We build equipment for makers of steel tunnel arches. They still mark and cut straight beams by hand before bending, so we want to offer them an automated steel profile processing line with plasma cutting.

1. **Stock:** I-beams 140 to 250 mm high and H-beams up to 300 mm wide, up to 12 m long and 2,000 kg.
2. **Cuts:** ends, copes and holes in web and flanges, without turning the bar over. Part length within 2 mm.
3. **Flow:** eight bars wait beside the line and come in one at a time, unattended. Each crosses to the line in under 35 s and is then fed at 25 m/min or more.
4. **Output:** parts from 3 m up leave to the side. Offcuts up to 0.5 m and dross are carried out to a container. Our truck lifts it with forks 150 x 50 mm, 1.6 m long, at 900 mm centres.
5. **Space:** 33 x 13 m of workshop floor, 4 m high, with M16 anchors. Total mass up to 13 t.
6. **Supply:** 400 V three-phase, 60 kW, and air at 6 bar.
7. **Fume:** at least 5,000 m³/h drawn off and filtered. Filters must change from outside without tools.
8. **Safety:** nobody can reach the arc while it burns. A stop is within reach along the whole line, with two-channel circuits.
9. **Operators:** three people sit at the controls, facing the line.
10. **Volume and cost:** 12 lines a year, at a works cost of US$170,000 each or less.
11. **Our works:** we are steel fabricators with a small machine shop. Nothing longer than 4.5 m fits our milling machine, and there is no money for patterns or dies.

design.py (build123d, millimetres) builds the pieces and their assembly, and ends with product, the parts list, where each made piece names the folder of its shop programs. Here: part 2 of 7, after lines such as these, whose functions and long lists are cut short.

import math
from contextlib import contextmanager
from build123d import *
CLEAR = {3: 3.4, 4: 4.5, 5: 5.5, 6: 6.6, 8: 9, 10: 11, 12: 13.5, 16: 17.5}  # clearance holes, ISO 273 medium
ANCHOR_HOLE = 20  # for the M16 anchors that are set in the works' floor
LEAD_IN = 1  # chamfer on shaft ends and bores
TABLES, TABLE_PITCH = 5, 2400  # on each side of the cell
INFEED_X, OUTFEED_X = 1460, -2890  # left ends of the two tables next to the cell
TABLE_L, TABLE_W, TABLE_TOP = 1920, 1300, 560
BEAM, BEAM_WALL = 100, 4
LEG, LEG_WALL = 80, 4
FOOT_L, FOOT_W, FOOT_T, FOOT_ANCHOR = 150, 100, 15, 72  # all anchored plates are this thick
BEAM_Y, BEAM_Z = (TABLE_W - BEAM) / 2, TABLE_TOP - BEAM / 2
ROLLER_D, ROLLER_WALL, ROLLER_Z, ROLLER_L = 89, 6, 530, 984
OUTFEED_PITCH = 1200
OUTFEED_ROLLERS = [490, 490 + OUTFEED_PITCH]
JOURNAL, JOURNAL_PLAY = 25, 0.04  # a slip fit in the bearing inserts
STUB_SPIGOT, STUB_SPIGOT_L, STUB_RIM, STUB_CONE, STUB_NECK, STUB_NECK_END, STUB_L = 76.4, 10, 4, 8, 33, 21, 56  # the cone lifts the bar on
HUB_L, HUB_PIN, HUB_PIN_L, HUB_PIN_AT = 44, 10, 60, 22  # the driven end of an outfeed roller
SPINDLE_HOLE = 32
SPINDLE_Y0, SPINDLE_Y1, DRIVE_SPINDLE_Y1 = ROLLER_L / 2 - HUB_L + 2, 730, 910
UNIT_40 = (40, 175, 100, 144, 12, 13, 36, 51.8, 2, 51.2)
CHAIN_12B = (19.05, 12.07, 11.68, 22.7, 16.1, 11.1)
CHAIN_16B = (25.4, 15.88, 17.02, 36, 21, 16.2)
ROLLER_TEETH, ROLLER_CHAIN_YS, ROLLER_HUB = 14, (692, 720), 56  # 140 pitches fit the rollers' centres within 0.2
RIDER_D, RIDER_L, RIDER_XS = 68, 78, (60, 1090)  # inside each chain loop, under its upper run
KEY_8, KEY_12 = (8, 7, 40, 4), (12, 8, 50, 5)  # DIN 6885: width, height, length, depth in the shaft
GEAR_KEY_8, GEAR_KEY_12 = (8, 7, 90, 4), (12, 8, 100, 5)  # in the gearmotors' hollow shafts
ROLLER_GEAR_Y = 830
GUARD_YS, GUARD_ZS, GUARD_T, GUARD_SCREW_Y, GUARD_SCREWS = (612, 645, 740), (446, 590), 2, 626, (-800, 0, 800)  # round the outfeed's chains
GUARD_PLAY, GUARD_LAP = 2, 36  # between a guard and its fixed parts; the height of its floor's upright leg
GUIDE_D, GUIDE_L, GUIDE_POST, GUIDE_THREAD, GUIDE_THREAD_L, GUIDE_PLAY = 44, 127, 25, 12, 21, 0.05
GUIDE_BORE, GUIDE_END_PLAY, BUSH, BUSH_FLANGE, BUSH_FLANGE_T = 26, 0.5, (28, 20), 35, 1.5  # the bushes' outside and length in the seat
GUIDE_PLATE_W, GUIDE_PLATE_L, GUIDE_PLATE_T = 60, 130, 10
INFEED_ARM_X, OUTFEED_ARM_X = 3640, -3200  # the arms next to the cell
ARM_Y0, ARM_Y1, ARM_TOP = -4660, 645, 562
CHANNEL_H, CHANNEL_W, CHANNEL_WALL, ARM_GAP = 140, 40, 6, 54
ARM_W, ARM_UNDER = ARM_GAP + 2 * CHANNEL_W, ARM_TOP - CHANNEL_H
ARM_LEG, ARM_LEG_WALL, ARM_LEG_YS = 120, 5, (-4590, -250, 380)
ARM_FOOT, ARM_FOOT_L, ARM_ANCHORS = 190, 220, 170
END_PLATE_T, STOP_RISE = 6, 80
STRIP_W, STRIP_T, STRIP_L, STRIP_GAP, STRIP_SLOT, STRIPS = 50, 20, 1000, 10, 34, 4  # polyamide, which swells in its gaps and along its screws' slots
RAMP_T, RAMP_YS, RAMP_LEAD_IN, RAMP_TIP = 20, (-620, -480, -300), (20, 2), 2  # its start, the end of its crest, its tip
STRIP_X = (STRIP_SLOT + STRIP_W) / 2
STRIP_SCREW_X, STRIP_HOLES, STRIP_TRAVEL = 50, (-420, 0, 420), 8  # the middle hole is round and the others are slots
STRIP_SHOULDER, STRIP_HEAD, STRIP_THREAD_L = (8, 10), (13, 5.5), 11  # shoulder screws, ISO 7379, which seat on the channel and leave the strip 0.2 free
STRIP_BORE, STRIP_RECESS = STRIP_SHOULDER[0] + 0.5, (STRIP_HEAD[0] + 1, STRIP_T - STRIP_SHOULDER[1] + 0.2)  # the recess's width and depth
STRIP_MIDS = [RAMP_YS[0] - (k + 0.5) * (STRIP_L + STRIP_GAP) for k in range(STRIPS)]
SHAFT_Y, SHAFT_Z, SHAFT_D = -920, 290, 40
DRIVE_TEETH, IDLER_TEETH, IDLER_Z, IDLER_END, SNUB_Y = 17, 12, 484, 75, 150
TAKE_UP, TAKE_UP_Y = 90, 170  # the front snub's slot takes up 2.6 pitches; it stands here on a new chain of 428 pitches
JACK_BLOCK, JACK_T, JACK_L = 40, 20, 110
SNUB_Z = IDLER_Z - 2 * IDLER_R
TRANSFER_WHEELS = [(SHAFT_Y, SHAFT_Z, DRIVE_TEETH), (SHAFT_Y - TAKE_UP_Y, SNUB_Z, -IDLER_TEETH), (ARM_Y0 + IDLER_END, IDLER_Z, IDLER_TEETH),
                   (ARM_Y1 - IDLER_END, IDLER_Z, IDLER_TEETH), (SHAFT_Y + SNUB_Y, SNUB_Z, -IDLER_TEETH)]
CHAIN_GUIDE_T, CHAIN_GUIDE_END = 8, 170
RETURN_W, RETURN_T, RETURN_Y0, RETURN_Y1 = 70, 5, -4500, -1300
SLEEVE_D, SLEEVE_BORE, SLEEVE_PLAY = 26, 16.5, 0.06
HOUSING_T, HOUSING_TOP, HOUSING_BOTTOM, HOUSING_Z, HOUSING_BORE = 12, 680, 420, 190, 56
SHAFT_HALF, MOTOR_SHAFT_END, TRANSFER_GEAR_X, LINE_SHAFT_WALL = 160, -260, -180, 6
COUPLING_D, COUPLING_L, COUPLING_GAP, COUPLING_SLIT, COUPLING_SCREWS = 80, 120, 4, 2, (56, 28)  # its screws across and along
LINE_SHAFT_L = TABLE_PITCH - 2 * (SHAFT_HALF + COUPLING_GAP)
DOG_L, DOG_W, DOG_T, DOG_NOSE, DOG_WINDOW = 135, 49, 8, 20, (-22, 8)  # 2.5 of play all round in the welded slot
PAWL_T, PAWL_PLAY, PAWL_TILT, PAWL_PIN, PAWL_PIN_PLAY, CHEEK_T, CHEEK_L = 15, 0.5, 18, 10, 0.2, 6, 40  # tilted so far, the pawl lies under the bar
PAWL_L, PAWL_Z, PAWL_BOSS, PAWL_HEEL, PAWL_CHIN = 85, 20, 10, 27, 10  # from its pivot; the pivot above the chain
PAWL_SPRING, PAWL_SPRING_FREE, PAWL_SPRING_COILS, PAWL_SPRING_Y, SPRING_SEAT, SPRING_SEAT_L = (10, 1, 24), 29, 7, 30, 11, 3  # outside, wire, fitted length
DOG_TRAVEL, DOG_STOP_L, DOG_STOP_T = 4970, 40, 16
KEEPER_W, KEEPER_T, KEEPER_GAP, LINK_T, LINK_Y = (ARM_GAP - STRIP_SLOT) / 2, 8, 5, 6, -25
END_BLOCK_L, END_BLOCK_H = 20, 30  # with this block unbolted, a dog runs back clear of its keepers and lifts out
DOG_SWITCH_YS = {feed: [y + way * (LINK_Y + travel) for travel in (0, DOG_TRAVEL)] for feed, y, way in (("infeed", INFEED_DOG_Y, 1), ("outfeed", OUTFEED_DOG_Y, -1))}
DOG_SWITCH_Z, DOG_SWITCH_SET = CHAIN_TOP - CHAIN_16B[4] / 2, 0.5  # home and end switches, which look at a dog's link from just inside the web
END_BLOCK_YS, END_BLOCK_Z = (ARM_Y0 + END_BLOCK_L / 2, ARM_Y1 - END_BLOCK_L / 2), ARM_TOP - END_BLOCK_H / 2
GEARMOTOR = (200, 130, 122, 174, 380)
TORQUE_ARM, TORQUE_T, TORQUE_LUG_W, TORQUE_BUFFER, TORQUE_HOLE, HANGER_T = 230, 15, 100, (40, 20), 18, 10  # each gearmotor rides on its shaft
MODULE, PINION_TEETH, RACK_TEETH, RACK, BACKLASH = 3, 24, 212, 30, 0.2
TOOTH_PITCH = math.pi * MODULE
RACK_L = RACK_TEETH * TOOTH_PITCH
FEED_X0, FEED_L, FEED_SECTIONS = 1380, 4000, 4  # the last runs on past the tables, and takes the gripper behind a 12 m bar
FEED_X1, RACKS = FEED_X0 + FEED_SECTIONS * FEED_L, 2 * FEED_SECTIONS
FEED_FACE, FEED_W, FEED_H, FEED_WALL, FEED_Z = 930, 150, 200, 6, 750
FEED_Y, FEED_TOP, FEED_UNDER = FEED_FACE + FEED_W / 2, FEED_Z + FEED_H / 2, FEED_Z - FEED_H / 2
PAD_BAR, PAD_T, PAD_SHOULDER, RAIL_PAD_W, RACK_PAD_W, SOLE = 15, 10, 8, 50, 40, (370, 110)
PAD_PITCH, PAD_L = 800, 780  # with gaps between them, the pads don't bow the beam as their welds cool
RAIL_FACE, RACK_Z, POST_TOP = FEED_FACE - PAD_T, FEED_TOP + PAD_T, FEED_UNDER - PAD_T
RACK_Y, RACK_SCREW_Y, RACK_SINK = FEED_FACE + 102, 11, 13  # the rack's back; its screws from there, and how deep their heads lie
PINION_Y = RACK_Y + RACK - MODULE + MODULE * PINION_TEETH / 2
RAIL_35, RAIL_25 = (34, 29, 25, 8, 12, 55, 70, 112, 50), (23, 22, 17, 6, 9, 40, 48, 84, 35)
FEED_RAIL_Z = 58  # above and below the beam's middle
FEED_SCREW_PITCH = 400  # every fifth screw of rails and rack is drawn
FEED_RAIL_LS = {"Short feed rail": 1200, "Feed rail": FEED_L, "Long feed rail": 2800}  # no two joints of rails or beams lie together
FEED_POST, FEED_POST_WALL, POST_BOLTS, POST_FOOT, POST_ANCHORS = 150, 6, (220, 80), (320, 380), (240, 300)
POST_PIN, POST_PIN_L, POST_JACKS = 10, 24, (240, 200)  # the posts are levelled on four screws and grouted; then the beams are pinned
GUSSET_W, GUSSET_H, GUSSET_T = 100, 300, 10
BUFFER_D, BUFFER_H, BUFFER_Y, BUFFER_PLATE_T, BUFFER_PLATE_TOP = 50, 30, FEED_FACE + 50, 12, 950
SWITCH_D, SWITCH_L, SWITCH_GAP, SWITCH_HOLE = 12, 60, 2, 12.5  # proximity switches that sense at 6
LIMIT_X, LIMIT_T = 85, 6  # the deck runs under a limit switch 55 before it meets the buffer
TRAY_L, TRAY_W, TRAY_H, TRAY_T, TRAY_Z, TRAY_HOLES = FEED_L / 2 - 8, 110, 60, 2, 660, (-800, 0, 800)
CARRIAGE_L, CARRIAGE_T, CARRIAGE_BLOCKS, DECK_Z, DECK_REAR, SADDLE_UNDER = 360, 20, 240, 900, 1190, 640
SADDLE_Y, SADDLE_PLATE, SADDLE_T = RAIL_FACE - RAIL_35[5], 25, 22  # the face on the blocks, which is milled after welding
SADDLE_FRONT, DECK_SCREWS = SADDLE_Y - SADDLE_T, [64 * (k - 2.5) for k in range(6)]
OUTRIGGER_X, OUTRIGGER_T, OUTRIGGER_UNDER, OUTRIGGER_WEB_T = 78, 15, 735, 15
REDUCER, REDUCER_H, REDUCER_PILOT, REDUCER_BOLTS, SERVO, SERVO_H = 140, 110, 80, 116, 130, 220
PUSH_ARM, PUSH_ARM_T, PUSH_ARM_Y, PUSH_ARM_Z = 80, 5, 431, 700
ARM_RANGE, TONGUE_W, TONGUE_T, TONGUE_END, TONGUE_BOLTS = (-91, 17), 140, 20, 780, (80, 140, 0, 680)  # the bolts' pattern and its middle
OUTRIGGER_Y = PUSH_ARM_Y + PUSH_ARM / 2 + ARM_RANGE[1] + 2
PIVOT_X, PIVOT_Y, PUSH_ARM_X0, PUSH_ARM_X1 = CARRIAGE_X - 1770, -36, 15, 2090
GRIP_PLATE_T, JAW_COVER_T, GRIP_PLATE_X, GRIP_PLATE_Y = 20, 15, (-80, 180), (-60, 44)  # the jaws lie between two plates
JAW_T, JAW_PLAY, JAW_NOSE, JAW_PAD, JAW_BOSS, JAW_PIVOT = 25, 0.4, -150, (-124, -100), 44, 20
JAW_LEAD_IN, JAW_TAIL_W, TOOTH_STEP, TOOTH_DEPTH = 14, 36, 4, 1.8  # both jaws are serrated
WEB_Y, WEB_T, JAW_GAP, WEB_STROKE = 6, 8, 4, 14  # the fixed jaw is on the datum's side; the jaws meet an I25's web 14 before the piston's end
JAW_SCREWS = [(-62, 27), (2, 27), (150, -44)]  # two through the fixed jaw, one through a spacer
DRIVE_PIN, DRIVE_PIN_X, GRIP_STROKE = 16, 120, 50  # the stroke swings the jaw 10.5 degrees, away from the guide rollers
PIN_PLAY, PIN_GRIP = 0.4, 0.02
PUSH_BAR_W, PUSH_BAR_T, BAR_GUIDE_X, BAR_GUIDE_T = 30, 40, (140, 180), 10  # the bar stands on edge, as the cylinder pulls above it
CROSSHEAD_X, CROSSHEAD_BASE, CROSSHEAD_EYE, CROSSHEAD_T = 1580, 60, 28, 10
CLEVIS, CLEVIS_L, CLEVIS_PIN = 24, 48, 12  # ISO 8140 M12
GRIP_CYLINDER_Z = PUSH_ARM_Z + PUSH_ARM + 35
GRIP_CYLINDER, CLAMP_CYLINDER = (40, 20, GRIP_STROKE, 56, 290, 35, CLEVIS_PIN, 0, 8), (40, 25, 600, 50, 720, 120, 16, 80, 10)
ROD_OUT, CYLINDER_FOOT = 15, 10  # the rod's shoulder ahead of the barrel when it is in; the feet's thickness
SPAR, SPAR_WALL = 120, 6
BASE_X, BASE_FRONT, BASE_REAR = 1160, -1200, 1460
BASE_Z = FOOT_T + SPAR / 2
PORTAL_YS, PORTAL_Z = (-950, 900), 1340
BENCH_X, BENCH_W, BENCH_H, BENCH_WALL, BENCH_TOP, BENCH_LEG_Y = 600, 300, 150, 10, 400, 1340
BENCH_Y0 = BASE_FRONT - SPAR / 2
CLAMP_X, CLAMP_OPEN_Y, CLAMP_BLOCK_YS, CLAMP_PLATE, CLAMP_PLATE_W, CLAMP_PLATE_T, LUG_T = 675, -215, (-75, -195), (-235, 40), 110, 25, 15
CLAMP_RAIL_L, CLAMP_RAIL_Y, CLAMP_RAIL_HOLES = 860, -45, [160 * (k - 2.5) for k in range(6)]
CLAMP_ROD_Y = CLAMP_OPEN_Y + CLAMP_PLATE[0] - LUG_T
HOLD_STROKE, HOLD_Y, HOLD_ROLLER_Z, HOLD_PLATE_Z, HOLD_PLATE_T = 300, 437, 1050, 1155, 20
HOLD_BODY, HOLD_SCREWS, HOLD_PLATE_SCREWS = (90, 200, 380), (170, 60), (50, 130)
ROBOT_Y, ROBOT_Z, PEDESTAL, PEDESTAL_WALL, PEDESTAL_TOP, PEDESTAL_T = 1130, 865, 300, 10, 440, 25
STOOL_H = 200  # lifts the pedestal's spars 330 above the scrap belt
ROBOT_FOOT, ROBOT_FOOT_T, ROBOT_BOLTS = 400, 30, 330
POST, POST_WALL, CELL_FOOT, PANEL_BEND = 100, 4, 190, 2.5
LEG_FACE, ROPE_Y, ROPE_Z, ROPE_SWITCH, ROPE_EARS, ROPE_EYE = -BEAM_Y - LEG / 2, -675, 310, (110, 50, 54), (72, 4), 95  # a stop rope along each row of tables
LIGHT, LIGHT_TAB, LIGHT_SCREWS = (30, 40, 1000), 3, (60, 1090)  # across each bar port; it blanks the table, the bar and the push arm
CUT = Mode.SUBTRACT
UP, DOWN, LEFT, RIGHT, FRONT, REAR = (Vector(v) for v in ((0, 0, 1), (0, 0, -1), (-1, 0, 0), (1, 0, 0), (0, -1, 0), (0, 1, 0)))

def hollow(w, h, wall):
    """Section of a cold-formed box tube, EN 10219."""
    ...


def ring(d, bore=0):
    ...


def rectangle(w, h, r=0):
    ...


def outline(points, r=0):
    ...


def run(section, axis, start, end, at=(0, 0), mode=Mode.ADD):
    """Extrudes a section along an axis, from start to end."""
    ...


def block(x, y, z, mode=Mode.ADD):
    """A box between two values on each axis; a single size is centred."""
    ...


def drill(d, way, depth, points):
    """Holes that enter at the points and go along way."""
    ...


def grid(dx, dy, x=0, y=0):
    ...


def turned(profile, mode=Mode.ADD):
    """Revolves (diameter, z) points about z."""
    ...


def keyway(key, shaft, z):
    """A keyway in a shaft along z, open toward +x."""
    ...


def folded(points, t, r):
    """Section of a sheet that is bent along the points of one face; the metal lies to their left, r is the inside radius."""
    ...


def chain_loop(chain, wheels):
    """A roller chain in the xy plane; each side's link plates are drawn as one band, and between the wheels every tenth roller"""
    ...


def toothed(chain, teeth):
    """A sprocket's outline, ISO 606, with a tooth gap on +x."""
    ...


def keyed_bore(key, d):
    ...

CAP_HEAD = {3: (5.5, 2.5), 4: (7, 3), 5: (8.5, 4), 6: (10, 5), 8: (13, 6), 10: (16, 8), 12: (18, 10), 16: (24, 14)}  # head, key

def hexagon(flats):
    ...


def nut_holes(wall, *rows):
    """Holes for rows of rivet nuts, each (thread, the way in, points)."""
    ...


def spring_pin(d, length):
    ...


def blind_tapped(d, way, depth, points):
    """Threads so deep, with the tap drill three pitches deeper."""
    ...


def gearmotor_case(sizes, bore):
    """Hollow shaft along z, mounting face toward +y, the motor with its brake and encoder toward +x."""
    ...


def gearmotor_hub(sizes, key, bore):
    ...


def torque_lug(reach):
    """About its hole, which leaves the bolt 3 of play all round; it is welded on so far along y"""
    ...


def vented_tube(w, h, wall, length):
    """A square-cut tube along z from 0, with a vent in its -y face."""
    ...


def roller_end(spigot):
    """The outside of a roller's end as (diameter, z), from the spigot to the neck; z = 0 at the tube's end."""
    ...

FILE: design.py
def tip(d, z, way=1):
    """A chamfered shaft end at z, as (diameter, z) in the order of rising z."""
    return [(d, z - way * LEAD_IN), (d - 2 * LEAD_IN, z)][::way]


def bore_profile(d, z0, z1):
    """A bore with a lead-in at each end, as (diameter, z) in the order of falling z."""
    return [(d + 2 * LEAD_IN, z1), (d, z1 - LEAD_IN), (d, z0 + LEAD_IN), (d + 2 * LEAD_IN, z0)]


ROLLER_STUB = roller_end(STUB_SPIGOT_L) + [(JOURNAL - JOURNAL_PLAY, STUB_NECK_END), *tip(JOURNAL - JOURNAL_PLAY, STUB_L)]


def solid_of(profile):
    turned([(0, profile[0][1]), *profile, (0, profile[-1][1])])


def make_roller_stub():
    with BuildPart() as stub:
        solid_of(ROLLER_STUB)
    return stub.part


def make_roller_hub():
    with BuildPart() as hub:
        turned(roller_end(HUB_L) + bore_profile(JOURNAL, -HUB_L, STUB_NECK_END))
        drill(HUB_PIN, FRONT, ROLLER_D, [(0, ROLLER_D / 2, -HUB_PIN_AT)])
    return hub.part


def spindle_profile(end):
    return tip(JOURNAL - JOURNAL_PLAY, SPINDLE_Y0, -1) + tip(JOURNAL - JOURNAL_PLAY, end)


def spindle(end, keys):
    """Goes through the rear beam, with a bearing on each side of it, into the roller's hub; z is measured from the roller's middle"""
    with BuildPart() as shaft:
        solid_of(spindle_profile(end))
        drill(HUB_PIN, FRONT, JOURNAL, [(0, JOURNAL / 2, ROLLER_L / 2 - HUB_PIN_AT)])
        for key, z in keys:
            keyway(key, JOURNAL, z)
    return shaft.part


SPROCKET_Y = sum(ROLLER_CHAIN_YS) / 2
SPINDLE_KEYS = [(KEY_8, SPROCKET_Y), (GEAR_KEY_8, ROLLER_GEAR_Y)]


def make_roller_spindle():
    return spindle(SPINDLE_Y1, SPINDLE_KEYS[:1])


def make_drive_spindle():
    return spindle(DRIVE_SPINDLE_Y1, SPINDLE_KEYS)


def make_roller_pin():
    return spring_pin(HUB_PIN, HUB_PIN_L)


def make_double_sprocket():
    reach, t = ROLLER_CHAIN_YS[1] - SPROCKET_Y, CHAIN_12B[5]
    with BuildPart() as sprocket:
        run(ring(ROLLER_HUB), "Z", -reach, reach)
        for z in (-reach, reach):
            run(toothed(CHAIN_12B, ROLLER_TEETH), "Z", z - t / 2, z + t / 2)
        run(keyed_bore(KEY_8, JOURNAL), "Z", -2 * reach, 2 * reach, mode=CUT)
        drill(8, REAR, ROLLER_HUB / 2, [(0, -ROLLER_HUB / 2, 0)])  # set screw
    return sprocket.part


def make_roller_chain():
    return chain_loop(CHAIN_12B, [(0, 0, ROLLER_TEETH), (OUTFEED_PITCH, 0, ROLLER_TEETH)])


def make_chain_rider():
    with BuildPart() as rider:
        run(ring(RIDER_D, CLEAR[10]), "Z", 0, RIDER_L)
    return rider.part


def chain_guard(spindle_x=None):
    """Lies on an outfeed table's rear beam and hangs behind its sprockets; all but the motor's reach on over the gap to the next table"""
    (edge, near, far), (low, top) = GUARD_YS, GUARD_ZS
    end = TABLE_L / 2 if spindle_x else TABLE_PITCH - TABLE_L / 2 - GUARD_PLAY
    with BuildPart() as guard:
        run(folded([(far, low), (far, top), (near, top), (near, TABLE_TOP + GUARD_T), (edge, TABLE_TOP + GUARD_T)], GUARD_T, PANEL_BEND), "X", -TABLE_L / 2, end)
        drill(CLEAR[6] + 1, UP, GUARD_T, [(x, GUARD_SCREW_Y, TABLE_TOP) for x in GUARD_SCREWS])
        if spindle_x:
            block((spindle_x - SPINDLE_HOLE / 2, spindle_x + SPINDLE_HOLE / 2), (far - GUARD_T, far), (low, ROLLER_Z + SPINDLE_HOLE / 2), CUT)
        else:  # clears the transfer arm
            block((TABLE_L / 2, end), (edge, near + GUARD_T), (TABLE_TOP, ARM_TOP + 3 * GUARD_T), CUT)
    return guard.part


def make_chain_guard():
    return chain_guard()


def make_motor_chain_guard():
    return chain_guard(OUTFEED_ROLLERS[0] - TABLE_L / 2)


GUARD_INSIDE = GUARD_YS[2] - GUARD_T - GUARD_PLAY


def guard_floor(y, top, x0, x1):
    """Closes the guard from below; its upright leg is welded to the face at y"""
    with BuildPart() as floor:
        run(folded([(y, top), (y, GUARD_ZS[0]), (GUARD_INSIDE, GUARD_ZS[0])], GUARD_T, PANEL_BEND), "X", x0, x1)
    return floor.part


def make_guard_floor():
    return guard_floor(TABLE_W / 2, GUARD_ZS[0] + GUARD_LAP, -TABLE_L / 2, TABLE_L / 2)


def make_gap_plate():
    """On an outfeed arm's end, from table to table."""
    right = OUTFEED_X - OUTFEED_ARM_X
    return guard_floor(ARM_Y1 + END_PLATE_T, ARM_TOP, right - TABLE_PITCH + TABLE_L + GUARD_PLAY, right - GUARD_PLAY)


def make_guard_end():
    with BuildPart() as end:
        block(GUARD_T, (TABLE_W / 2 + GUARD_T + PANEL_BEND, GUARD_INSIDE), (GUARD_ZS[0] + GUARD_T, GUARD_ZS[1] - GUARD_T - GUARD_PLAY))
    return end.part


def make_roller_gearmotor():
    return gearmotor_case(GEARMOTOR, JOURNAL)


def make_roller_gearmotor_hub():
    return gearmotor_hub(GEARMOTOR, KEY_8, JOURNAL)


def make_roller_torque_lug():
    return torque_lug(ROLLER_GEAR_Y - BEAM_Y - LEG / 2)


def make_lug_hanger():
    """Welded under the rear beam; carries the torque lug"""
    with BuildPart() as hanger:
        block(TORQUE_LUG_W + 20, HANGER_T, (ROLLER_Z - GEARMOTOR[2] + TORQUE_BUFFER[1] - 10, TABLE_TOP - BEAM))
    return hanger.part


def make_guide_plate():
    with BuildPart() as plate:
        run(rectangle(GUIDE_PLATE_W, GUIDE_PLATE_L, 8), "Z", 0, GUIDE_PLATE_T, (0, (GUIDE_PLATE_L - GUIDE_PLATE_W) / 2))
        Hole(GUIDE_POST / 2)
    return plate.part


GUIDE_SHOULDER = GUIDE_PLATE_T + GUIDE_L + 2 * BUSH_FLANGE_T + GUIDE_END_PLAY
GUIDE_POST_PROFILE = [*tip(GUIDE_POST - GUIDE_PLAY, 0, -1), *tip(GUIDE_POST - GUIDE_PLAY, GUIDE_SHOULDER), (GUIDE_THREAD, GUIDE_SHOULDER),
                      *tip(GUIDE_THREAD, GUIDE_SHOULDER + GUIDE_THREAD_L)]


def make_guide_post():
    with BuildPart() as post:
        solid_of(GUIDE_POST_PROFILE)
    return post.part


GUIDE_ROLLER = tip(GUIDE_D, 0, -1) + tip(GUIDE_D, GUIDE_L)
BUSH_SEAT = [(BUSH[0] + LEAD_IN, 0), (BUSH[0], LEAD_IN / 2), (BUSH[0], BUSH[1] + 1), (GUIDE_BORE, BUSH[1] + 1)]  # H7


def make_guide_roller():
    with BuildPart() as roller:
        turned(GUIDE_ROLLER + [(d, GUIDE_L - z) for d, z in BUSH_SEAT] + BUSH_SEAT[::-1])
    return roller.part


def make_guide_bush():
    """Its flange stands on z = 0."""
    with BuildPart() as bush:
        turned([*tip(BUSH[0], -BUSH[1], -1), (BUSH[0], 0), (BUSH_FLANGE, 0), (BUSH_FLANGE, BUSH_FLANGE_T), (GUIDE_POST, BUSH_FLANGE_T), (GUIDE_POST, -BUSH[1])])
    return bush.part


# ================================================================ cross transfers
def arm_channel(side, switches=()):
    """The web's back lies on x = 0, the flanges point to that side, the underside is z = 0."""
    h, w, t = CHANNEL_H, side * CHANNEL_W, side * CHANNEL_WALL
    with BuildPart() as channel:
        run(outline([(0, 0), (0, w), (CHANNEL_WALL, w), (CHANNEL_WALL, t), (h - CHANNEL_WALL, t), (h - CHANNEL_WALL, w), (h, w), (h, 0)]), "Y", ARM_Y0, ARM_Y1)
        drill(CLEAR[16], RIGHT * side, CHANNEL_WALL, [(0, y, z - ARM_UNDER) for y, z, _ in TRANSFER_WHEELS[2:4]])
        drill(CLEAR[8], RIGHT * side, CHANNEL_WALL, [(0, y, END_BLOCK_Z - ARM_UNDER) for y in END_BLOCK_YS])
        drill(6, DOWN, CHANNEL_WALL, [(side * (STRIP_SCREW_X - ARM_GAP / 2), mid + y, h) for mid in STRIP_MIDS for y in STRIP_HOLES])
        if switches:
            drill(SWITCH_D, RIGHT * side, CHANNEL_WALL, [(0, y, DOG_SWITCH_Z - ARM_UNDER) for y in switches])
    return channel.part


def make_left_arm_channel():
    return arm_channel(-1)


def make_switch_arm_channel():
    """On the two arms with a gearmotor; it is tapped for the switches of either."""
    return arm_channel(-1, DOG_SWITCH_YS["infeed"] + DOG_SWITCH_YS["outfeed"])


def make_right_arm_channel():
    return arm_channel(1)


def make_chain_guide():
    with BuildPart() as guide:
        block(ARM_GAP, (ARM_Y0 + CHAIN_GUIDE_END, ARM_Y1 - CHAIN_GUIDE_END), (-CHAIN_GUIDE_T, 0))
    return guide.part


def make_return_strip():
    with BuildPart() as strip:
        block(RETURN_W, (RETURN_Y0, RETURN_Y1), (-RETURN_T, 0))
    return strip.part


def make_arm_leg():
    with BuildPart() as leg:
        run(hollow(ARM_LEG, ARM_LEG, ARM_LEG_WALL), "Z", 0, ARM_UNDER - FOOT_T)
    return leg.part


def make_arm_foot():
    with BuildPart() as foot:
        run(rectangle(ARM_FOOT, ARM_FOOT_L, 10), "Z", 0, FOOT_T)
        drill(ANCHOR_HOLE, UP, FOOT_T, [(0, s * ARM_ANCHORS / 2, 0) for s in (-1, 1)])
    return foot.part


def end_plate(rise):
    with BuildPart() as plate:
        run(rectangle(CHANNEL_H + rise, ARM_W, 4), "Y", 0, END_PLATE_T, ((CHANNEL_H + rise) / 2, 0))
    return plate.part


def make_arm_end_plate():
    return end_plate(0)


def make_arm_stop_plate():
    return end_plate(STOP_RISE)


def make_housing_plate():
    """About the line shaft; the front snub sits in a slot, which takes up the chain."""
    top, bottom, snub = ARM_UNDER - SHAFT_Z, HOUSING_Z - SHAFT_Z, SNUB_Z - SHAFT_Z
    with BuildPart() as plate:
        with BuildSketch(Plane.YZ):
            add(outline([(-HOUSING_BOTTOM / 2, bottom), (HOUSING_BOTTOM / 2, bottom), (HOUSING_TOP / 2, top), (-HOUSING_TOP / 2, top)]))
            Circle(HOUSING_BORE / 2, mode=CUT)
            with Locations((SNUB_Y, snub), (ROPE_Y - SHAFT_Y, ROPE_Z - SHAFT_Z)):  # the second carries the stop rope
                Circle(CLEAR[16] / 2, mode=CUT)
            with Locations((-SNUB_Y, snub)):
                SlotCenterToCenter(TAKE_UP, CLEAR[16], mode=CUT)
        extrude(amount=HOUSING_T)
        drill(UNIT_40[4], RIGHT, HOUSING_T, [(0, s * UNIT_40[3] / 2, 0) for s in (-1, 1)])
    return plate.part


def make_take_up_block():
    """Under the head and the nut of the front snub's bolt; a jack screw pushes it along the slot"""
    with BuildPart() as slide:
        run(rectangle(JACK_BLOCK, JACK_BLOCK, 3), "Z", 0, JACK_T)
        Hole(CLEAR[16] / 2)
    return slide.part


def make_jack_lug():
    """Stands on y = 0"""
    with BuildPart() as lug:
        block(JACK_BLOCK, (0, JACK_T + 4), (0, JACK_T))
        drill(10, UP, JACK_T, [(0, JACK_T / 2 + 2, 0)])
    return lug.part


def make_transfer_torque_lug():
    return torque_lug(-TRANSFER_GEAR_X - ARM_GAP / 2 - HOUSING_T)


def make_wear_strip():
    with BuildPart() as strip:
        block(STRIP_W, STRIP_L, (0, STRIP_T))
        for width, floor in ((STRIP_BORE, 0), (STRIP_RECESS[0], STRIP_T - STRIP_RECESS[1])):
            with BuildSketch(Plane.XY.offset(floor)):
                with Locations(*((STRIP_SCREW_X - STRIP_X, y) for y in STRIP_HOLES[::2])):
                    SlotCenterToCenter(STRIP_TRAVEL, width, 90)
                with Locations((STRIP_SCREW_X - STRIP_X, STRIP_HOLES[1])):
                    Circle(width / 2)
            extrude(amount=STRIP_T, mode=CUT)
    return strip.part


def make_strip_screw():
    """z = 0 is its shoulder."""
    (d, length), (head, height) = STRIP_SHOULDER, STRIP_HEAD
    with BuildPart() as screw:
        run(ring(6), "Z", -STRIP_THREAD_L, 0)
        run(ring(d), "Z", 0, length)
        run(ring(head), "Z", length, length + height)
        run(hexagon(4), "Z", length + 2, length + height, mode=CUT)
    return screw.part


def make_skid_ramp():
    (start, crest, end), (lead, drop) = RAMP_YS, RAMP_LEAD_IN
    with BuildPart() as ramp:
        run(outline([(start, 0), (end, 0), (end, RAMP_TIP), (crest, STRIP_T), (start + lead, STRIP_T), (start, STRIP_T - drop)]), "X", -RAMP_T / 2, RAMP_T / 2)
    return ramp.part


IDLER_SLEEVE = tip(SLEEVE_D - SLEEVE_PLAY, -ARM_GAP / 2, -1) + tip(SLEEVE_D - SLEEVE_PLAY, ARM_GAP / 2)


def make_idler_sleeve():
    with BuildPart() as sleeve:
        solid_of(IDLER_SLEEVE)
        Hole(SLEEVE_BORE / 2)
    return sleeve.part


def make_idler_sprocket():
    with BuildPart() as idler:
        run(toothed(CHAIN_16B, IDLER_TEETH), "Z", -CHAIN_16B[5] / 2, CHAIN_16B[5] / 2)
        run(ring(50), "Z", 0.5 - ARM_GAP / 2, ARM_GAP / 2 - 0.5)
        Hole(SLEEVE_D / 2)
    return idler.part


def make_drive_sprocket():
    with BuildPart() as sprocket:
        run(toothed(CHAIN_16B, DRIVE_TEETH), "Z", -CHAIN_16B[5] / 2, CHAIN_16B[5] / 2)
        run(ring(76), "Z", 1 - ARM_GAP / 2, ARM_GAP / 2 - 1)
        run(keyed_bore(KEY_12, SHAFT_D), "Z", -ARM_GAP, ARM_GAP, mode=CUT)
        drill(8, FRONT, 38, [(0, 38, 15)])  # set screw
    return sprocket.part


def make_transfer_chain():
    return chain_loop(CHAIN_16B, TRANSFER_WHEELS)


MOTOR_SHAFT_KEYS = [(KEY_12, 0), (GEAR_KEY_12, TRANSFER_GEAR_X)]


def transfer_shaft(start, keys):
    with BuildPart() as shaft:
        solid_of(tip(SHAFT_D - JOURNAL_PLAY, start, -1) + tip(SHAFT_D - JOURNAL_PLAY, SHAFT_HALF))
        for key, z in keys:
            keyway(key, SHAFT_D, z)
    return shaft.part


def make_arm_shaft():
    return transfer_shaft(-SHAFT_HALF, MOTOR_SHAFT_KEYS[:1])


def make_motor_shaft():
    return transfer_shaft(MOTOR_SHAFT_END, MOTOR_SHAFT_KEYS)


def make_line_shaft():
    with BuildPart() as shaft:
        run(ring(SHAFT_D, SHAFT_D - 2 * LINE_SHAFT_WALL), "Z", -LINE_SHAFT_L / 2, LINE_SHAFT_L / 2)
    return shaft.part


def coupling_half():
    """Of a clamp coupling along x, above its slit. It has no play and nothing that stands out, and is tightened with the dogs in line"""
    run(ring(COUPLING_D, SHAFT_D), "X", -COUPLING_L / 2, COUPLING_L / 2)
    block(COUPLING_L, COUPLING_D, (-COUPLING_D, COUPLING_SLIT / 2), CUT)


def make_coupling_base():
    with BuildPart() as base:
        coupling_half()
    return base.part


def make_coupling_cap():
    """With its eight sunk screws."""
    (across, pitch), (head, key) = COUPLING_SCREWS, CAP_HEAD[8]
    spots = [(pitch * (k - 1.5), s * across / 2) for k in range(4) for s in (-1, 1)]
    with BuildPart() as cap:
        coupling_half()
        drill(head + 1, UP, COUPLING_D, [(x, y, 11) for x, y in spots])
        for spot in spots:
            run(ring(8), "Z", -COUPLING_SLIT / 2, 11, spot)
            run(ring(head), "Z", 11, 19, spot)
            run(hexagon(key), "Z", 15, 19, spot, CUT)
    return cap.part


def make_transfer_gearmotor():
    return gearmotor_case(GEARMOTOR, SHAFT_D)


def make_transfer_gearmotor_hub():
    return gearmotor_hub(GEARMOTOR, KEY_12, SHAFT_D)


def make_dog_shoe():
    """Rides on the chain, under the keepers; y = 0 is the pawl's face, and its chin dips into the window."""
    with BuildPart() as shoe:
        run(rectangle(DOG_W, DOG_L, 8), "Z", 0, DOG_T, (0, DOG_NOSE - DOG_L / 2))
        run(rectangle(PAWL_T + 4, DOG_WINDOW[1] - DOG_WINDOW[0], 3), "Z", 0, DOG_T, (0, sum(DOG_WINDOW) / 2), CUT)
        drill(SPRING_SEAT, DOWN, SPRING_SEAT_L, [(0, PAWL_SPRING_Y - PAWL_L, DOG_T)])
    return shoe.part


def make_dog_cheek():
    """About the pawl's pivot."""
    with BuildPart() as cheek:
        run(outline([(-CHEEK_L / 2, DOG_T - PAWL_Z), (CHEEK_L / 2, DOG_T - PAWL_Z), (CHEEK_L / 4, PAWL_BOSS), (-CHEEK_L / 2, PAWL_BOSS)]), "X", -CHEEK_T / 2, CHEEK_T / 2)
        drill(PAWL_PIN, RIGHT, CHEEK_T, [(-CHEEK_T / 2, 0, 0)])
    return cheek.part


def make_dog_pawl():
    """About its pivot. Pushing, it stands on its heel; on the way back a waiting bar tips it down onto its belly, and the spring lifts it again."""
    drop, tilt = PAWL_Z - DOG_T, math.radians(PAWL_TILT)
    belly, back = (tuple(Vector(0, v).rotate(Axis.Z, PAWL_TILT))[:2] for v in (-drop, PAWL_BOSS))
    chin, crest = belly[0] + (PAWL_CHIN - belly[1]) / math.tan(tilt), back[1] + (PAWL_L - back[0]) * math.tan(tilt)
    with BuildPart() as pawl:
        run(outline([(-PAWL_HEEL, -drop), (0, -drop), belly, (chin, PAWL_CHIN), (PAWL_L, PAWL_CHIN), (PAWL_L, crest), back, (-PAWL_HEEL, 0)], 2), "X", -PAWL_T / 2, PAWL_T / 2)
        drill(PAWL_PIN + PAWL_PIN_PLAY, RIGHT, PAWL_T, [(-PAWL_T / 2, 0, 0)])
        drill(SPRING_SEAT, UP, PAWL_SPRING[2], [(0, PAWL_SPRING_Y, -drop - SPRING_SEAT_L)])
    return pawl.part


PAWL_PIN_L = PAWL_T + 2 * (PAWL_PLAY + CHEEK_T)


def make_pawl_pin():
    return spring_pin(PAWL_PIN, PAWL_PIN_L)


def make_pawl_spring():
    outside, wire, length = PAWL_SPRING
    with BuildPart() as spring:
        run(ring(outside, outside - 2 * wire), "Z", 0, length)
    return spring.part


def make_dog_stop():
    with BuildPart() as stop:
        block(ARM_GAP, DOG_STOP_L, (-DOG_STOP_T, 0))
    return stop.part


def make_end_block():
    with BuildPart() as stop:
        block(ARM_GAP, END_BLOCK_L, END_BLOCK_H)
        drill(CLEAR[8], RIGHT, ARM_GAP, [(-ARM_GAP / 2, 0, 0)])
    return stop.part


def make_dog_keeper():
    """Holds the shoe's nose down while the pawl pushes"""
    with BuildPart() as keeper:
        block(KEEPER_W, (KEEPER_GAP - END_BLOCK_L, DOG_TRAVEL), (-KEEPER_T, 0))
    return keeper.part


def make_attachment_link():
    """One outer plate of the link that draws the dog; its two pins through the chain aren't drawn"""
    pitch, height = CHAIN_16B[0], CHAIN_16B[4]
    with BuildPart() as link:
        block(LINK_T, pitch + height, (1 - height, 0))
    return link.part


# ================================================================ feed beam and carriage
def rail_section(size, play=0):
    """A profile rail across x, with y up from its underside."""
    w, n, h = size[0] / 2 + play, size[2] / 2 + play, size[1]
    half = [(w, -play), (w, 0.45 * h), (n, 0.58 * h), (n, 0.68 * h), (w, 0.8 * h), (w, h + play)]
    return outline(half + [(-x, y) for x, y in half[::-1]])


def rail(size, length, holes):
    with BuildPart() as part:
        run(rail_section(size), "X", -length / 2, length / 2)
        with Locations(*((x, 0, size[1]) for x in holes)):
            CounterBoreHole(CLEAR[size[3]] / 2, CAP_HEAD[size[3]][0] / 2 + 0.5, size[4])
    return part.part


def rail_block(size):
    _, _, _, screw, _, top, width, length, pitch = size
    with BuildPart() as part:
        block(0.72 * length, width, (7, top))
        block(length, width - 2, (7, top - 2))  # end caps with wipers
        run(rail_section(size, 0.1), "X", -length, length, mode=CUT)
        drill(screw, DOWN, 1.5 * screw, [(x, y, top) for x, y in grid(pitch, pitch)])
    return part.part


def feed_holes(length):
    return [FEED_SCREW_PITCH * (k + 0.5) - length / 2 for k in range(length // FEED_SCREW_PITCH)]


def feed_rail(name):
    return rail(RAIL_35, FEED_RAIL_LS[name], feed_holes(FEED_RAIL_LS[name]))


def make_feed_rail():
    return feed_rail("Feed rail")


def make_short_feed_rail():
    return feed_rail("Short feed rail")


def make_long_feed_rail():
    return feed_rail("Long feed rail")


def make_clamp_rail():
    return rail(RAIL_35, CLAMP_RAIL_L, CLAMP_RAIL_HOLES)


def make_rail_block():
    return rail_block(RAIL_35)


def make_feed_beam():
    halves = (-FEED_L / 4, FEED_L / 4)
    with BuildPart() as beam:
        run(hollow(FEED_W, FEED_H, FEED_WALL), "X", -FEED_L / 2, FEED_L / 2)
        drill(8, REAR, FEED_WALL, [(x, -FEED_W / 2, s * FEED_RAIL_Z) for x in feed_holes(FEED_L) for s in (-1, 1)])
        drill(8, DOWN, FEED_WALL, [(x, RACK_Y + RACK_SCREW_Y - FEED_Y, FEED_H / 2) for x in feed_holes(FEED_L)])
        drill(6, FRONT, FEED_WALL, [(mid + x, FEED_W / 2, TRAY_Z + TRAY_H - 20 - FEED_Z) for mid in halves for x in TRAY_HOLES])
        for end in (-1, 1):
            drill(10, UP, FEED_WALL, [(x, y, -FEED_H / 2) for x, y in grid(*POST_BOLTS, end * (FEED_L / 2 - POST_BOLTS[0]))])
    return beam.part


def seat_pad(width, screws):
    """A flat bar on z = 0, milled down to its seat; the rail or rack is set against the shoulder at y = 0"""
    with BuildPart() as pad:
        block(PAD_L, (-PAD_SHOULDER, width - PAD_SHOULDER), (0, PAD_BAR))
        block(PAD_L, (0, width), (PAD_T, PAD_BAR), CUT)
        drill(8, DOWN, PAD_T, [(x, screws, PAD_T) for x in feed_holes(PAD_PITCH)])
    return pad.part


def make_rail_pad():
    return seat_pad(RAIL_PAD_W, RAIL_35[0] / 2)


def make_rack_pad():
    return seat_pad(RACK_PAD_W, RACK_SCREW_Y)


def post_pins(x=0):
    return [(x + s * POST_BOLTS[0] / 2, 0, 0) for s in (-1, 1)]


def make_beam_sole():
    """Under a beam's end, which is x = 0; its milled face is z = PAD_T"""
    with BuildPart() as sole:
        block((0, SOLE[0]), SOLE[1], (0, PAD_T))
        drill(10, UP, PAD_T, [(x, y, 0) for x, y in grid(*POST_BOLTS, POST_BOLTS[0])] + post_pins(POST_BOLTS[0]))
    return sole.part


def make_post_pin():
    return spring_pin(POST_PIN, POST_PIN_L)


def make_feed_post():
    return vented_tube(FEED_POST, FEED_POST, FEED_POST_WALL, POST_TOP - 2 * FOOT_T)


def holed_plate(size, t, d, pattern, r=10):
    """A plate on z = 0 with four holes."""
    with BuildPart() as plate:
        run(rectangle(*size, r), "Z", 0, t)
        drill(d, UP, t, [(x, y, 0) for x, y in grid(*pattern)])
    return plate.part


def make_feed_post_foot():
    with BuildPart() as foot:
        add(holed_plate(POST_FOOT, FOOT_T, ANCHOR_HOLE, POST_ANCHORS))
        drill(16, UP, FOOT_T, [(x, y, 0) for x, y in grid(*POST_JACKS)])
    return foot.part


def make_feed_post_cap():
    with BuildPart() as cap:
        add(holed_plate((POST_BOLTS[0] + 50, FEED_POST), FOOT_T, CLEAR[10] + 1, POST_BOLTS))
        drill(POST_PIN, UP, FOOT_T, post_pins())
    return cap.part


def make_feed_post_gusset():
    with BuildPart() as gusset:
        run(outline([(0, 0), (GUSSET_W, 0), (GUSSET_W, 20), (20, GUSSET_H), (0, GUSSET_H)]), "X", -GUSSET_T / 2, GUSSET_T / 2)
    return gusset.part


def make_buffer_plate():
    """Closes an end of the feed beam, and carries a buffer."""
    with BuildPart() as plate:
        run(rectangle(FEED_W, BUFFER_PLATE_TOP - FEED_UNDER, 10), "X", 0, BUFFER_PLATE_T, (0, (BUFFER_PLATE_TOP + FEED_UNDER) / 2))
        drill(10, RIGHT, BUFFER_PLATE_T, [(0, BUFFER_Y - FEED_Y, DECK_Z + CARRIAGE_T / 2)])
    return plate.part


def make_limit_bracket():
    """Lies on a buffer plate, whose inner face is x = 0"""
    with BuildPart() as bracket:
        block((-BUFFER_PLATE_T, LIMIT_X + 15), 50, (0, LIMIT_T))
        drill(SWITCH_HOLE, UP, LIMIT_T, [(LIMIT_X, 0, 0)])
    return bracket.part

def make_buffer():
    with BuildPart() as buffer:
        run(ring(BUFFER_D), "Z", 0, BUFFER_H)
        fillet(buffer.edges().sort_by(Axis.Z)[-1], 5)
        run(ring(10), "Z", -BUFFER_PLATE_T, 0)
    return buffer.part


def make_proximity_switch():
    """Its sensing face is z = 0."""
    with BuildPart() as switch:
        run(ring(SWITCH_D), "Z", -SWITCH_L, 0)
    return switch.part


RACK_HOLES = [(k + 0.5) * FEED_L + x for k in range(FEED_SECTIONS) for x in feed_holes(FEED_L)]


def make_rack():
    """Its back on y = 0, the teeth toward +y; the lengths butt in the middle of a gap, a metre from the beams' joints, and are drawn as one"""
    length = RACKS * RACK_L
    slope = math.tan(math.radians(20))
    root, crest = (TOOTH_PITCH + BACKLASH) / 4 - 1.25 * MODULE * slope, (TOOTH_PITCH + BACKLASH) / 4 + MODULE * slope
    flanks = ((root, RACK - 2.25 * MODULE), (crest, RACK), (TOOTH_PITCH - crest, RACK), (TOOTH_PITCH - root, RACK - 2.25 * MODULE))
    teeth = [(k * TOOTH_PITCH + x, y) for k in range(RACKS * RACK_TEETH) for x, y in flanks]
    with BuildPart() as rack:
        run(outline([(0, 0), (0, flanks[0][1]), *teeth, (length, flanks[0][1]), (length, 0)]), "Z", 0, RACK)
        with Locations(*((x, RACK_SCREW_Y, RACK) for x in RACK_HOLES)):
            CounterBoreHole(CLEAR[8] / 2, 7, RACK_SINK)
    return rack.part


def involute_wheel(module, teeth):
    """A spur gear's outline with a tooth on +x."""
    r = module * teeth / 2
    base, root = r * math.cos(math.radians(20)), r - 1.25 * module
    involute = lambda at: math.tan(math.acos(base / at)) - math.acos(base / at)
    half = lambda at: (math.pi * module - BACKLASH) / 4 / r + involute(r) - involute(max(at, base))
    radii = [base + (r + module - base) * k / 4 for k in range(5)]
    spot = lambda at, angle: (at * math.cos(angle), at * math.sin(angle))
    with BuildSketch() as wheel:
        with BuildLine():
            for k in range(teeth):
                mid = 2 * math.pi * k / teeth
                for s in (-1, 1):
                    Spline(*(spot(at, mid + s * half(at)) for at in radii))
                    Line(spot(root, mid + s * half(base)), spot(base, mid + s * half(base)))
                Line(*(spot(radii[-1], mid + s * half(radii[-1])) for s in (-1, 1)))
                Line(spot(root, mid + half(base)), spot(root, mid + 2 * math.pi / teeth - half(base)))
        make_face()
    return wheel.sketch


def make_feed_pinion():
    """With the output shaft, as the geared servo is sold; z = 0 is the reducer's flange."""
    top = RACK_Z + RACK + 2 - DECK_Z - CARRIAGE_T
    with BuildPart() as pinion:
        run(involute_wheel(MODULE, PINION_TEETH), "Z", top - RACK, top)
        run(ring(32), "Z", top, REDUCER_H + 60)
        run(ring(60), "Z", 20, 60)  # planet carrier
    return pinion.part


def make_feed_reducer():
    with BuildPart() as reducer:
        run(rectangle(REDUCER, REDUCER, 8), "Z", 0, 14)
        run(ring(SERVO - 8), "Z", 14, REDUCER_H - 20)
        run(rectangle(SERVO, SERVO, 14), "Z", REDUCER_H - 20, REDUCER_H)
        run(ring(REDUCER_PILOT - 0.1), "Z", -12, 0)
        drill(32.1, UP, 2 * REDUCER_H, [(0, 0, -12)])
        run(ring(60.2), "Z", 19.9, 60.1, mode=CUT)
        drill(CLEAR[8], UP, 14, [(x, y, 0) for x, y in grid(REDUCER_BOLTS, REDUCER_BOLTS)])
        drill(16, UP, 20, [(x, y, REDUCER_H - 20) for x, y in grid(REDUCER_BOLTS, REDUCER_BOLTS)])
    return reducer.part


def servo_case(square, length):
    """A servo's case from its flange on z = 0 up to the encoder's cap."""
    with BuildPart() as servo:
        run(rectangle(square, square), "Z", 0, 0.8 * length)
        chamfer(servo.edges().filter_by(Axis.Z), 0.2 * square)
        run(ring(0.8 * square), "Z", 0.8 * length, length)
        fillet(servo.edges().sort_by(Axis.Z)[-1], 0.06 * square)
    return servo.part


def make_feed_servo():
    with BuildPart() as servo:
        add(servo_case(SERVO, SERVO_H))
        run(ring(30), "Y", SERVO / 2, SERVO / 2 + 25, (0.6 * SERVO_H, 0))  # plug
        drill(32.1, UP, 61, [(0, 0, 0)])
    return servo.part


def block_screws(spots, size):
    return [p for x, y in spots for p in grid(size[8], size[8], x, y)]


SADDLE_SCREWS = block_screws(grid(CARRIAGE_BLOCKS, 2 * FEED_RAIL_Z, 0, FEED_Z), RAIL_35)
SADDLE_LAND, SADDLE_HOLDS = (FEED_Z - FEED_RAIL_Z + RAIL_35[6] / 2, FEED_Z + FEED_RAIL_Z - RAIL_35[6] / 2 - 1), (-150, -50, 50, 150)


def saddle_blank():
    with BuildPart() as blank:
        block(CARRIAGE_L, (-SADDLE_T, SADDLE_PLATE - SADDLE_T), (SADDLE_UNDER, DECK_Z))
    return blank.part


def make_carriage_saddle():
    """The land between its two milled seats rests on the lower blocks; four holes in it hold the plate for milling"""
    with BuildPart() as saddle:
        add(saddle_blank())
        for seat in ((SADDLE_UNDER, SADDLE_LAND[0]), (SADDLE_LAND[1], DECK_Z)):
            block(CARRIAGE_L, (0, SADDLE_PLATE - SADDLE_T), seat, CUT)
        drill(CLEAR[6], REAR, SADDLE_PLATE, [(x, -SADDLE_T, FEED_Z) for x in SADDLE_HOLDS])
        drill(CLEAR[8], FRONT, SADDLE_T, [(x, 0, z) for x, z in SADDLE_SCREWS])
        blind_tapped(12, DOWN, 23, [(x, -SADDLE_T / 2, DECK_Z) for x in DECK_SCREWS])
    return saddle.part


def make_carriage_deck():
    """About the pinion's axis."""
    front, rear, half = SADDLE_FRONT - 6 - PINION_Y, DECK_REAR - PINION_Y, CARRIAGE_L / 2
    with BuildPart() as deck:
        run(outline([(-half, front), (half, front), (half, -50), (90, rear), (-90, rear), (-half, -50)], 5), "Z", 0, CARRIAGE_T)
        Hole(REDUCER_PILOT / 2 + 1)  # the reducer shifts on its screws to set the mesh
        drill(8, UP, CARRIAGE_T, [(x, y, 0) for x, y in grid(REDUCER_BOLTS, REDUCER_BOLTS)])
        drill(CLEAR[12], UP, CARRIAGE_T, [(x, SADDLE_Y - SADDLE_T / 2 - PINION_Y, 0) for x in DECK_SCREWS])
    return deck.part


def make_outrigger():
    near, far, top = OUTRIGGER_Y, SADDLE_FRONT, DECK_Z - 10
    with BuildPart() as plate:
        run(outline([(near, OUTRIGGER_UNDER), (far, OUTRIGGER_UNDER), (far, top), (far - 80, top), (near, PUSH_ARM_Z + PUSH_ARM)]), "X", -OUTRIGGER_T / 2, OUTRIGGER_T / 2)
    return plate.part


def make_outrigger_web():
    """Between the outriggers, on z = 0; the arm's tongue is clamped under it, and the slots end its range"""
    with BuildPart() as web:
        block(2 * OUTRIGGER_X - OUTRIGGER_T, (OUTRIGGER_Y, SADDLE_FRONT), (0, OUTRIGGER_WEB_T))
        with BuildSketch():
            with Locations(*((x, y + sum(ARM_RANGE) / 2) for x, y in grid(*TONGUE_BOLTS))):
                SlotOverall(ARM_RANGE[1] - ARM_RANGE[0] + 16, CLEAR[16], 90)
        extrude(amount=OUTRIGGER_WEB_T, mode=CUT)
    return web.part


def make_arm_tongue():
    """Welded to the push arm's side; it slides between the outriggers"""
    with BuildPart() as tongue:
        block(TONGUE_W, (PUSH_ARM_Y + PUSH_ARM / 2, TONGUE_END), (0, TONGUE_T))
        drill(16, UP, TONGUE_T, [(x, y, 0) for x, y in grid(*TONGUE_BOLTS)])
    return tongue.part


def cylinder_feet(size):
    """Where a foot-mounted cylinder is screwed down; its rod's shoulder is at x = 0 and looks toward +x."""
    xs = (-ROD_OUT - 20, -ROD_OUT - size[4] + 20)
    return [(x, s * size[7] / 2) for x in xs for s in (-1, 1)] if size[7] else [(-ROD_OUT - size[4] - 15, s * 14) for s in (-1, 1)] + [(-ROD_OUT - size[4] - 45, 0)]


GRIP_ROD_X, BAR_DRAW = CROSSHEAD_X + CLEVIS_L, 90  # drawn back so far, the push bar drops out of the arm


def make_push_arm():
    half = PUSH_ARM / 2
    slot = (CROSSHEAD_X - GRIP_STROKE - CROSSHEAD_BASE, CROSSHEAD_X + CROSSHEAD_EYE + BAR_DRAW)
    with BuildPart() as arm:
        run(folded([(half, 0), (half, PUSH_ARM), (-half, PUSH_ARM), (-half, 0)], PUSH_ARM_T, 6), "X", PUSH_ARM_X0, PUSH_ARM_X1)
        run(rectangle(slot[1] - slot[0], CROSSHEAD_T + 2, 3), "Z", half, PUSH_ARM, (sum(slot) / 2, 0), CUT)
        drill(CLEAR[8], DOWN, PUSH_ARM_T, [(GRIP_ROD_X - x, y, PUSH_ARM) for x, y in cylinder_feet(GRIP_CYLINDER)])
    return arm.part


def make_bar_guide():
    """Bridges the arm inside, and holds the push bar's nose down"""
    with BuildPart() as guide:
        block(BAR_GUIDE_X, PUSH_ARM - 2 * PUSH_ARM_T, (PUSH_BAR_T + 0.5, PUSH_BAR_T + 0.5 + BAR_GUIDE_T))
    return guide.part


def jaw_plate(t, pivot, screw):
    """Above or below the jaws; its slot takes the drive pin's side load."""
    with BuildPart() as plate:
        with BuildSketch():
            with Locations((sum(GRIP_PLATE_X) / 2, sum(GRIP_PLATE_Y) / 2)):
                RectangleRounded(GRIP_PLATE_X[1] - GRIP_PLATE_X[0], GRIP_PLATE_Y[1] - GRIP_PLATE_Y[0], 5)
            with Locations((DRIVE_PIN_X - GRIP_STROKE / 2, 0)):
                SlotCenterToCenter(GRIP_STROKE + 4, DRIVE_PIN + PIN_PLAY, mode=CUT)
        extrude(amount=t)
        drill(pivot, UP, t, [(0, PIVOT_Y, 0)])
        drill(screw, UP, t, [(x, y, 0) for x, y in JAW_SCREWS])
    return plate.part


def make_gripper_plate():
    return jaw_plate(GRIP_PLATE_T, 16, 12)


def make_jaw_cover():
    return jaw_plate(JAW_COVER_T, JAW_PIVOT, CLEAR[12])


FIXED_FACE = WEB_Y + WEB_T / 2
SWING_FACE = FIXED_FACE - JAW_GAP - PIVOT_Y  # from its pivot
JAW_GROOVES = [JAW_PAD[0] + TOOTH_STEP * (k + 0.5) for k in range((JAW_PAD[1] - JAW_PAD[0]) // TOOTH_STEP)]


def serrated(blank, face):
    """A jaw with V-shaped grooves across its pad, which lies at y = face."""
    with BuildPart() as jaw:
        add(blank)
        with BuildSketch():
            with Locations(*((x, face) for x in JAW_GROOVES)):
                RegularPolygon(TOOTH_DEPTH, 4)
        extrude(amount=JAW_T, mode=CUT)
    return jaw.part


def fixed_jaw_blank():
    back, face = GRIP_PLATE_Y[1], FIXED_FACE
    with BuildPart() as jaw:
        run(outline([(JAW_NOSE, face + JAW_LEAD_IN), (JAW_PAD[0] - 2, face), (20, face), (20, back), (-100, back), (JAW_NOSE, face + JAW_LEAD_IN + 8)], 3), "Z", 0, JAW_T)
        drill(CLEAR[12], UP, JAW_T, [(x, y, 0) for x, y in JAW_SCREWS[:2]])
    return jaw.part


def make_fixed_jaw():
    return serrated(fixed_jaw_blank(), FIXED_FACE)


def make_jaw_spacer():
    with BuildPart() as spacer:
        run(ring(22, 13), "Z", 0, JAW_T)
    return spacer.part


JAW_TAIL = math.degrees(math.atan2(-PIVOT_Y, DRIVE_PIN_X))
JAW_SLOT = (math.hypot(PIVOT_Y, DRIVE_PIN_X - GRIP_STROKE) - 2, math.hypot(PIVOT_Y, DRIVE_PIN_X) + 2)  # from the pivot


def swing_jaw_blank():
    """About its pivot; the drive pin runs in the slot of its tail."""
    face, (near, far) = SWING_FACE, JAW_SLOT
    along = lambda u, v: tuple(Vector(u, v).rotate(Axis.Z, JAW_TAIL))[:2]
    half, tail = JAW_BOSS / 2, JAW_TAIL_W / 2
    with BuildPart() as jaw:
        with BuildSketch():
            add(outline([(JAW_NOSE, face - JAW_LEAD_IN), (JAW_PAD[0] - 2, face), (JAW_PAD[1] + 2, face), along(10, half), along(far + tail, tail - 2), along(far + tail, 2 - tail),
                         (10, -half), (-40, -half), (JAW_NOSE, face - JAW_LEAD_IN - 14)], 6))
            Circle(JAW_PIVOT / 2, mode=CUT)
            with Locations(along((near + far) / 2, 0)):
                SlotCenterToCenter(far - near, DRIVE_PIN + PIN_PLAY, JAW_TAIL, mode=CUT)
        extrude(amount=JAW_T - JAW_PLAY)
    return jaw.part


def make_swing_jaw():
    return serrated(swing_jaw_blank(), SWING_FACE)


PIVOT_THREAD_L, DRIVE_PIN_L = 22, JAW_COVER_T + JAW_T + GRIP_PLATE_T + PUSH_BAR_T


def make_jaw_pivot():
    """Shoulder screw, ISO 7379 20 x 40; z = 0 is its shoulder."""
    head = JAW_T + JAW_COVER_T + 0.1
    with BuildPart() as screw:
        run(ring(16), "Z", -PIVOT_THREAD_L, 0)
        run(ring(JAW_PIVOT - 0.05), "Z", 0, head)  # f9
        run(ring(30), "Z", head, head + 14)
        run(hexagon(10), "Z", head + 6, head + 14, mode=CUT)
    return screw.part


def make_drive_pin():
    with BuildPart() as pin:
        solid_of(tip(DRIVE_PIN + PIN_GRIP, 0, -1) + tip(DRIVE_PIN + PIN_GRIP, DRIVE_PIN_L))  # m6
    return pin.part


def make_push_bar():
    with BuildPart() as bar:
        block((DRIVE_PIN_X - 25, CROSSHEAD_X + CROSSHEAD_EYE), PUSH_BAR_W, (0, PUSH_BAR_T))
        drill(DRIVE_PIN, UP, PUSH_BAR_T, [(DRIVE_PIN_X, 0, 0)])
    return bar.part


def make_crosshead():
    """Stands on the push bar, through the arm's slot."""
    height, eye = GRIP_CYLINDER_Z - PUSH_ARM_Z - PUSH_BAR_T, CROSSHEAD_EYE / 2
    with BuildPart() as plate:
        run(outline([(0, eye - CROSSHEAD_BASE), (height + eye, -eye), (height + eye, eye), (0, eye)], 3), "Y", -CROSSHEAD_T / 2, CROSSHEAD_T / 2)
        drill(CLEVIS_PIN + 0.5, REAR, CROSSHEAD_T, [(0, -CROSSHEAD_T / 2, height)])
    return plate.part


def cylinder_barrel(size):
    bore, rod, stroke, outside, length, height, _, across, screw = size
    with BuildPart() as barrel:
        run(ring(outside), "X", -ROD_OUT - length, -ROD_OUT)
        if across:
            for x in (-ROD_OUT - 20, -ROD_OUT - length + 20):
                block((x - 20, x + 20), outside + 6, (-height, outside / 2 + 3))
                block((x - 20, x + 20), across + 24, (-height, CYLINDER_FOOT - height))
        else:  # pump and motor lie in line behind the piston
            block((-ROD_OUT - length - 60, -ROD_OUT), outside - 6, (-height, CYLINDER_FOOT - height))
        run(ring(bore), "X", -ROD_OUT - 70 - stroke, -ROD_OUT - 40, mode=CUT)
        run(ring(rod + 0.1), "X", -ROD_OUT - 40, 0, mode=CUT)
        drill(CLEAR[screw], UP, CYLINDER_FOOT, [(x, y, -height) for x, y in cylinder_feet(size)])
    return barrel.part


def cylinder_rod(size):
    bore, rod, stroke, thread = *size[:3], size[6]
    tail = -ROD_OUT - 70 - stroke
    with BuildPart() as part:
        run(ring(bore - 0.1), "X", tail, tail + 30)
        run(ring(rod), "X", tail, 0)
        if size is GRIP_CYLINDER:
            block((0, CLEVIS_L + 14), CLEVIS, CLEVIS)
            block((CLEVIS_L - CLEVIS, CLEVIS_L + 14), CLEVIS / 2, CLEVIS, CUT)
            drill(thread + 0.1, REAR, CLEVIS, [(CLEVIS_L, -CLEVIS / 2, 0)])
        else:
            run(ring(thread), "X", 0, 36)
    return part.part


def make_gripper_cylinder():
    return cylinder_barrel(GRIP_CYLINDER)


def make_gripper_cylinder_rod():
    return cylinder_rod(GRIP_CYLINDER)


def make_cable_tray():
    with BuildPart() as tray:
        run(folded([(0, TRAY_H), (0, 0), (TRAY_W, 0), (TRAY_W, TRAY_H / 2)], TRAY_T, TRAY_T), "X", -TRAY_L / 2, TRAY_L / 2)
        drill(CLEAR[6] + 2, REAR, TRAY_T, [(x, 0, TRAY_H - 20) for x in TRAY_HOLES])
    return tray.part


# ================================================================ machine frame, clamps and pedestal
def spar(length):
    return vented_tube(SPAR, SPAR, SPAR_WALL, length)


def make_base_front_spar():
    return spar(2 * BASE_X + SPAR)


def make_base_side_spar():
    return spar(PORTAL_YS[1] - BASE_FRONT + SPAR)


LIGHT_NUTS = 6, FRONT, [(0, SPAR / 2, z) for z in LIGHT_SCREWS]


def make_portal_column():
    with BuildPart() as column:
        run(hollow(SPAR, SPAR, SPAR_WALL), "Z", 0, PORTAL_Z - BASE_Z - SPAR)
        nut_holes(SPAR_WALL, LIGHT_NUTS)
    return column.part


def make_portal_tie():
    return spar(2 * BASE_X - SPAR)


def make_bench_stub():
    return spar(BENCH_TOP - BENCH_H - BASE_Z - SPAR / 2)


def make_bench_leg():
    return spar(BENCH_TOP - BENCH_H - FOOT_T)


def make_pedestal_spar():
    return spar(2 * BENCH_X + BENCH_W - 40)


def make_pedestal_stool():
    return spar(STOOL_H)


HOLD_DOWN_NUTS = 10, RIGHT, [(-SPAR / 2, y, z) for y, z in grid(*HOLD_SCREWS, HOLD_Y)]


def make_portal_beam():
    with BuildPart() as beam:
        run(hollow(SPAR, SPAR, SPAR_WALL), "Y", PORTAL_YS[0] - SPAR / 2, PORTAL_YS[1] + SPAR / 2)
        nut_holes(SPAR_WALL, HOLD_DOWN_NUTS)
    return beam.part


def bench(side):
    """Its top on z = 0; the clamp lies toward that side."""
    x = side * (CLAMP_X - BENCH_X)
    with BuildPart() as beam:
        run(hollow(BENCH_H, BENCH_W, BENCH_WALL), "Y", BENCH_Y0, BASE_REAR, (-BENCH_H / 2, 0))
        drill(8, DOWN, BENCH_WALL, [(x, CLAMP_RAIL_Y + y, 0) for y in CLAMP_RAIL_HOLES])
        drill(10, DOWN, BENCH_WALL, [(x + v, CLAMP_ROD_Y + u, 0) for u, v in cylinder_feet(CLAMP_CYLINDER)])
    return beam.part


def make_left_bench():
    return bench(-1)


def make_right_bench():
    return bench(1)


def make_frame_pad():
    with BuildPart() as pad:
        run(rectangle(SPAR + 80, SPAR, 10), "Z", 0, FOOT_T, (40, 0))
        drill(ANCHOR_HOLE, UP, FOOT_T, [(SPAR / 2 + 45, 0, 0)])
    return pad.part


def make_pedestal_column():
    with BuildPart() as column:
        run(hollow(PEDESTAL, PEDESTAL, PEDESTAL_WALL), "Z", BENCH_TOP + STOOL_H + SPAR, ROBOT_Z - PEDESTAL_T)
    return column.part


def make_pedestal_plate():
    return holed_plate((PEDESTAL_TOP, PEDESTAL_TOP), PEDESTAL_T, 16, (ROBOT_BOLTS, ROBOT_BOLTS), 20)
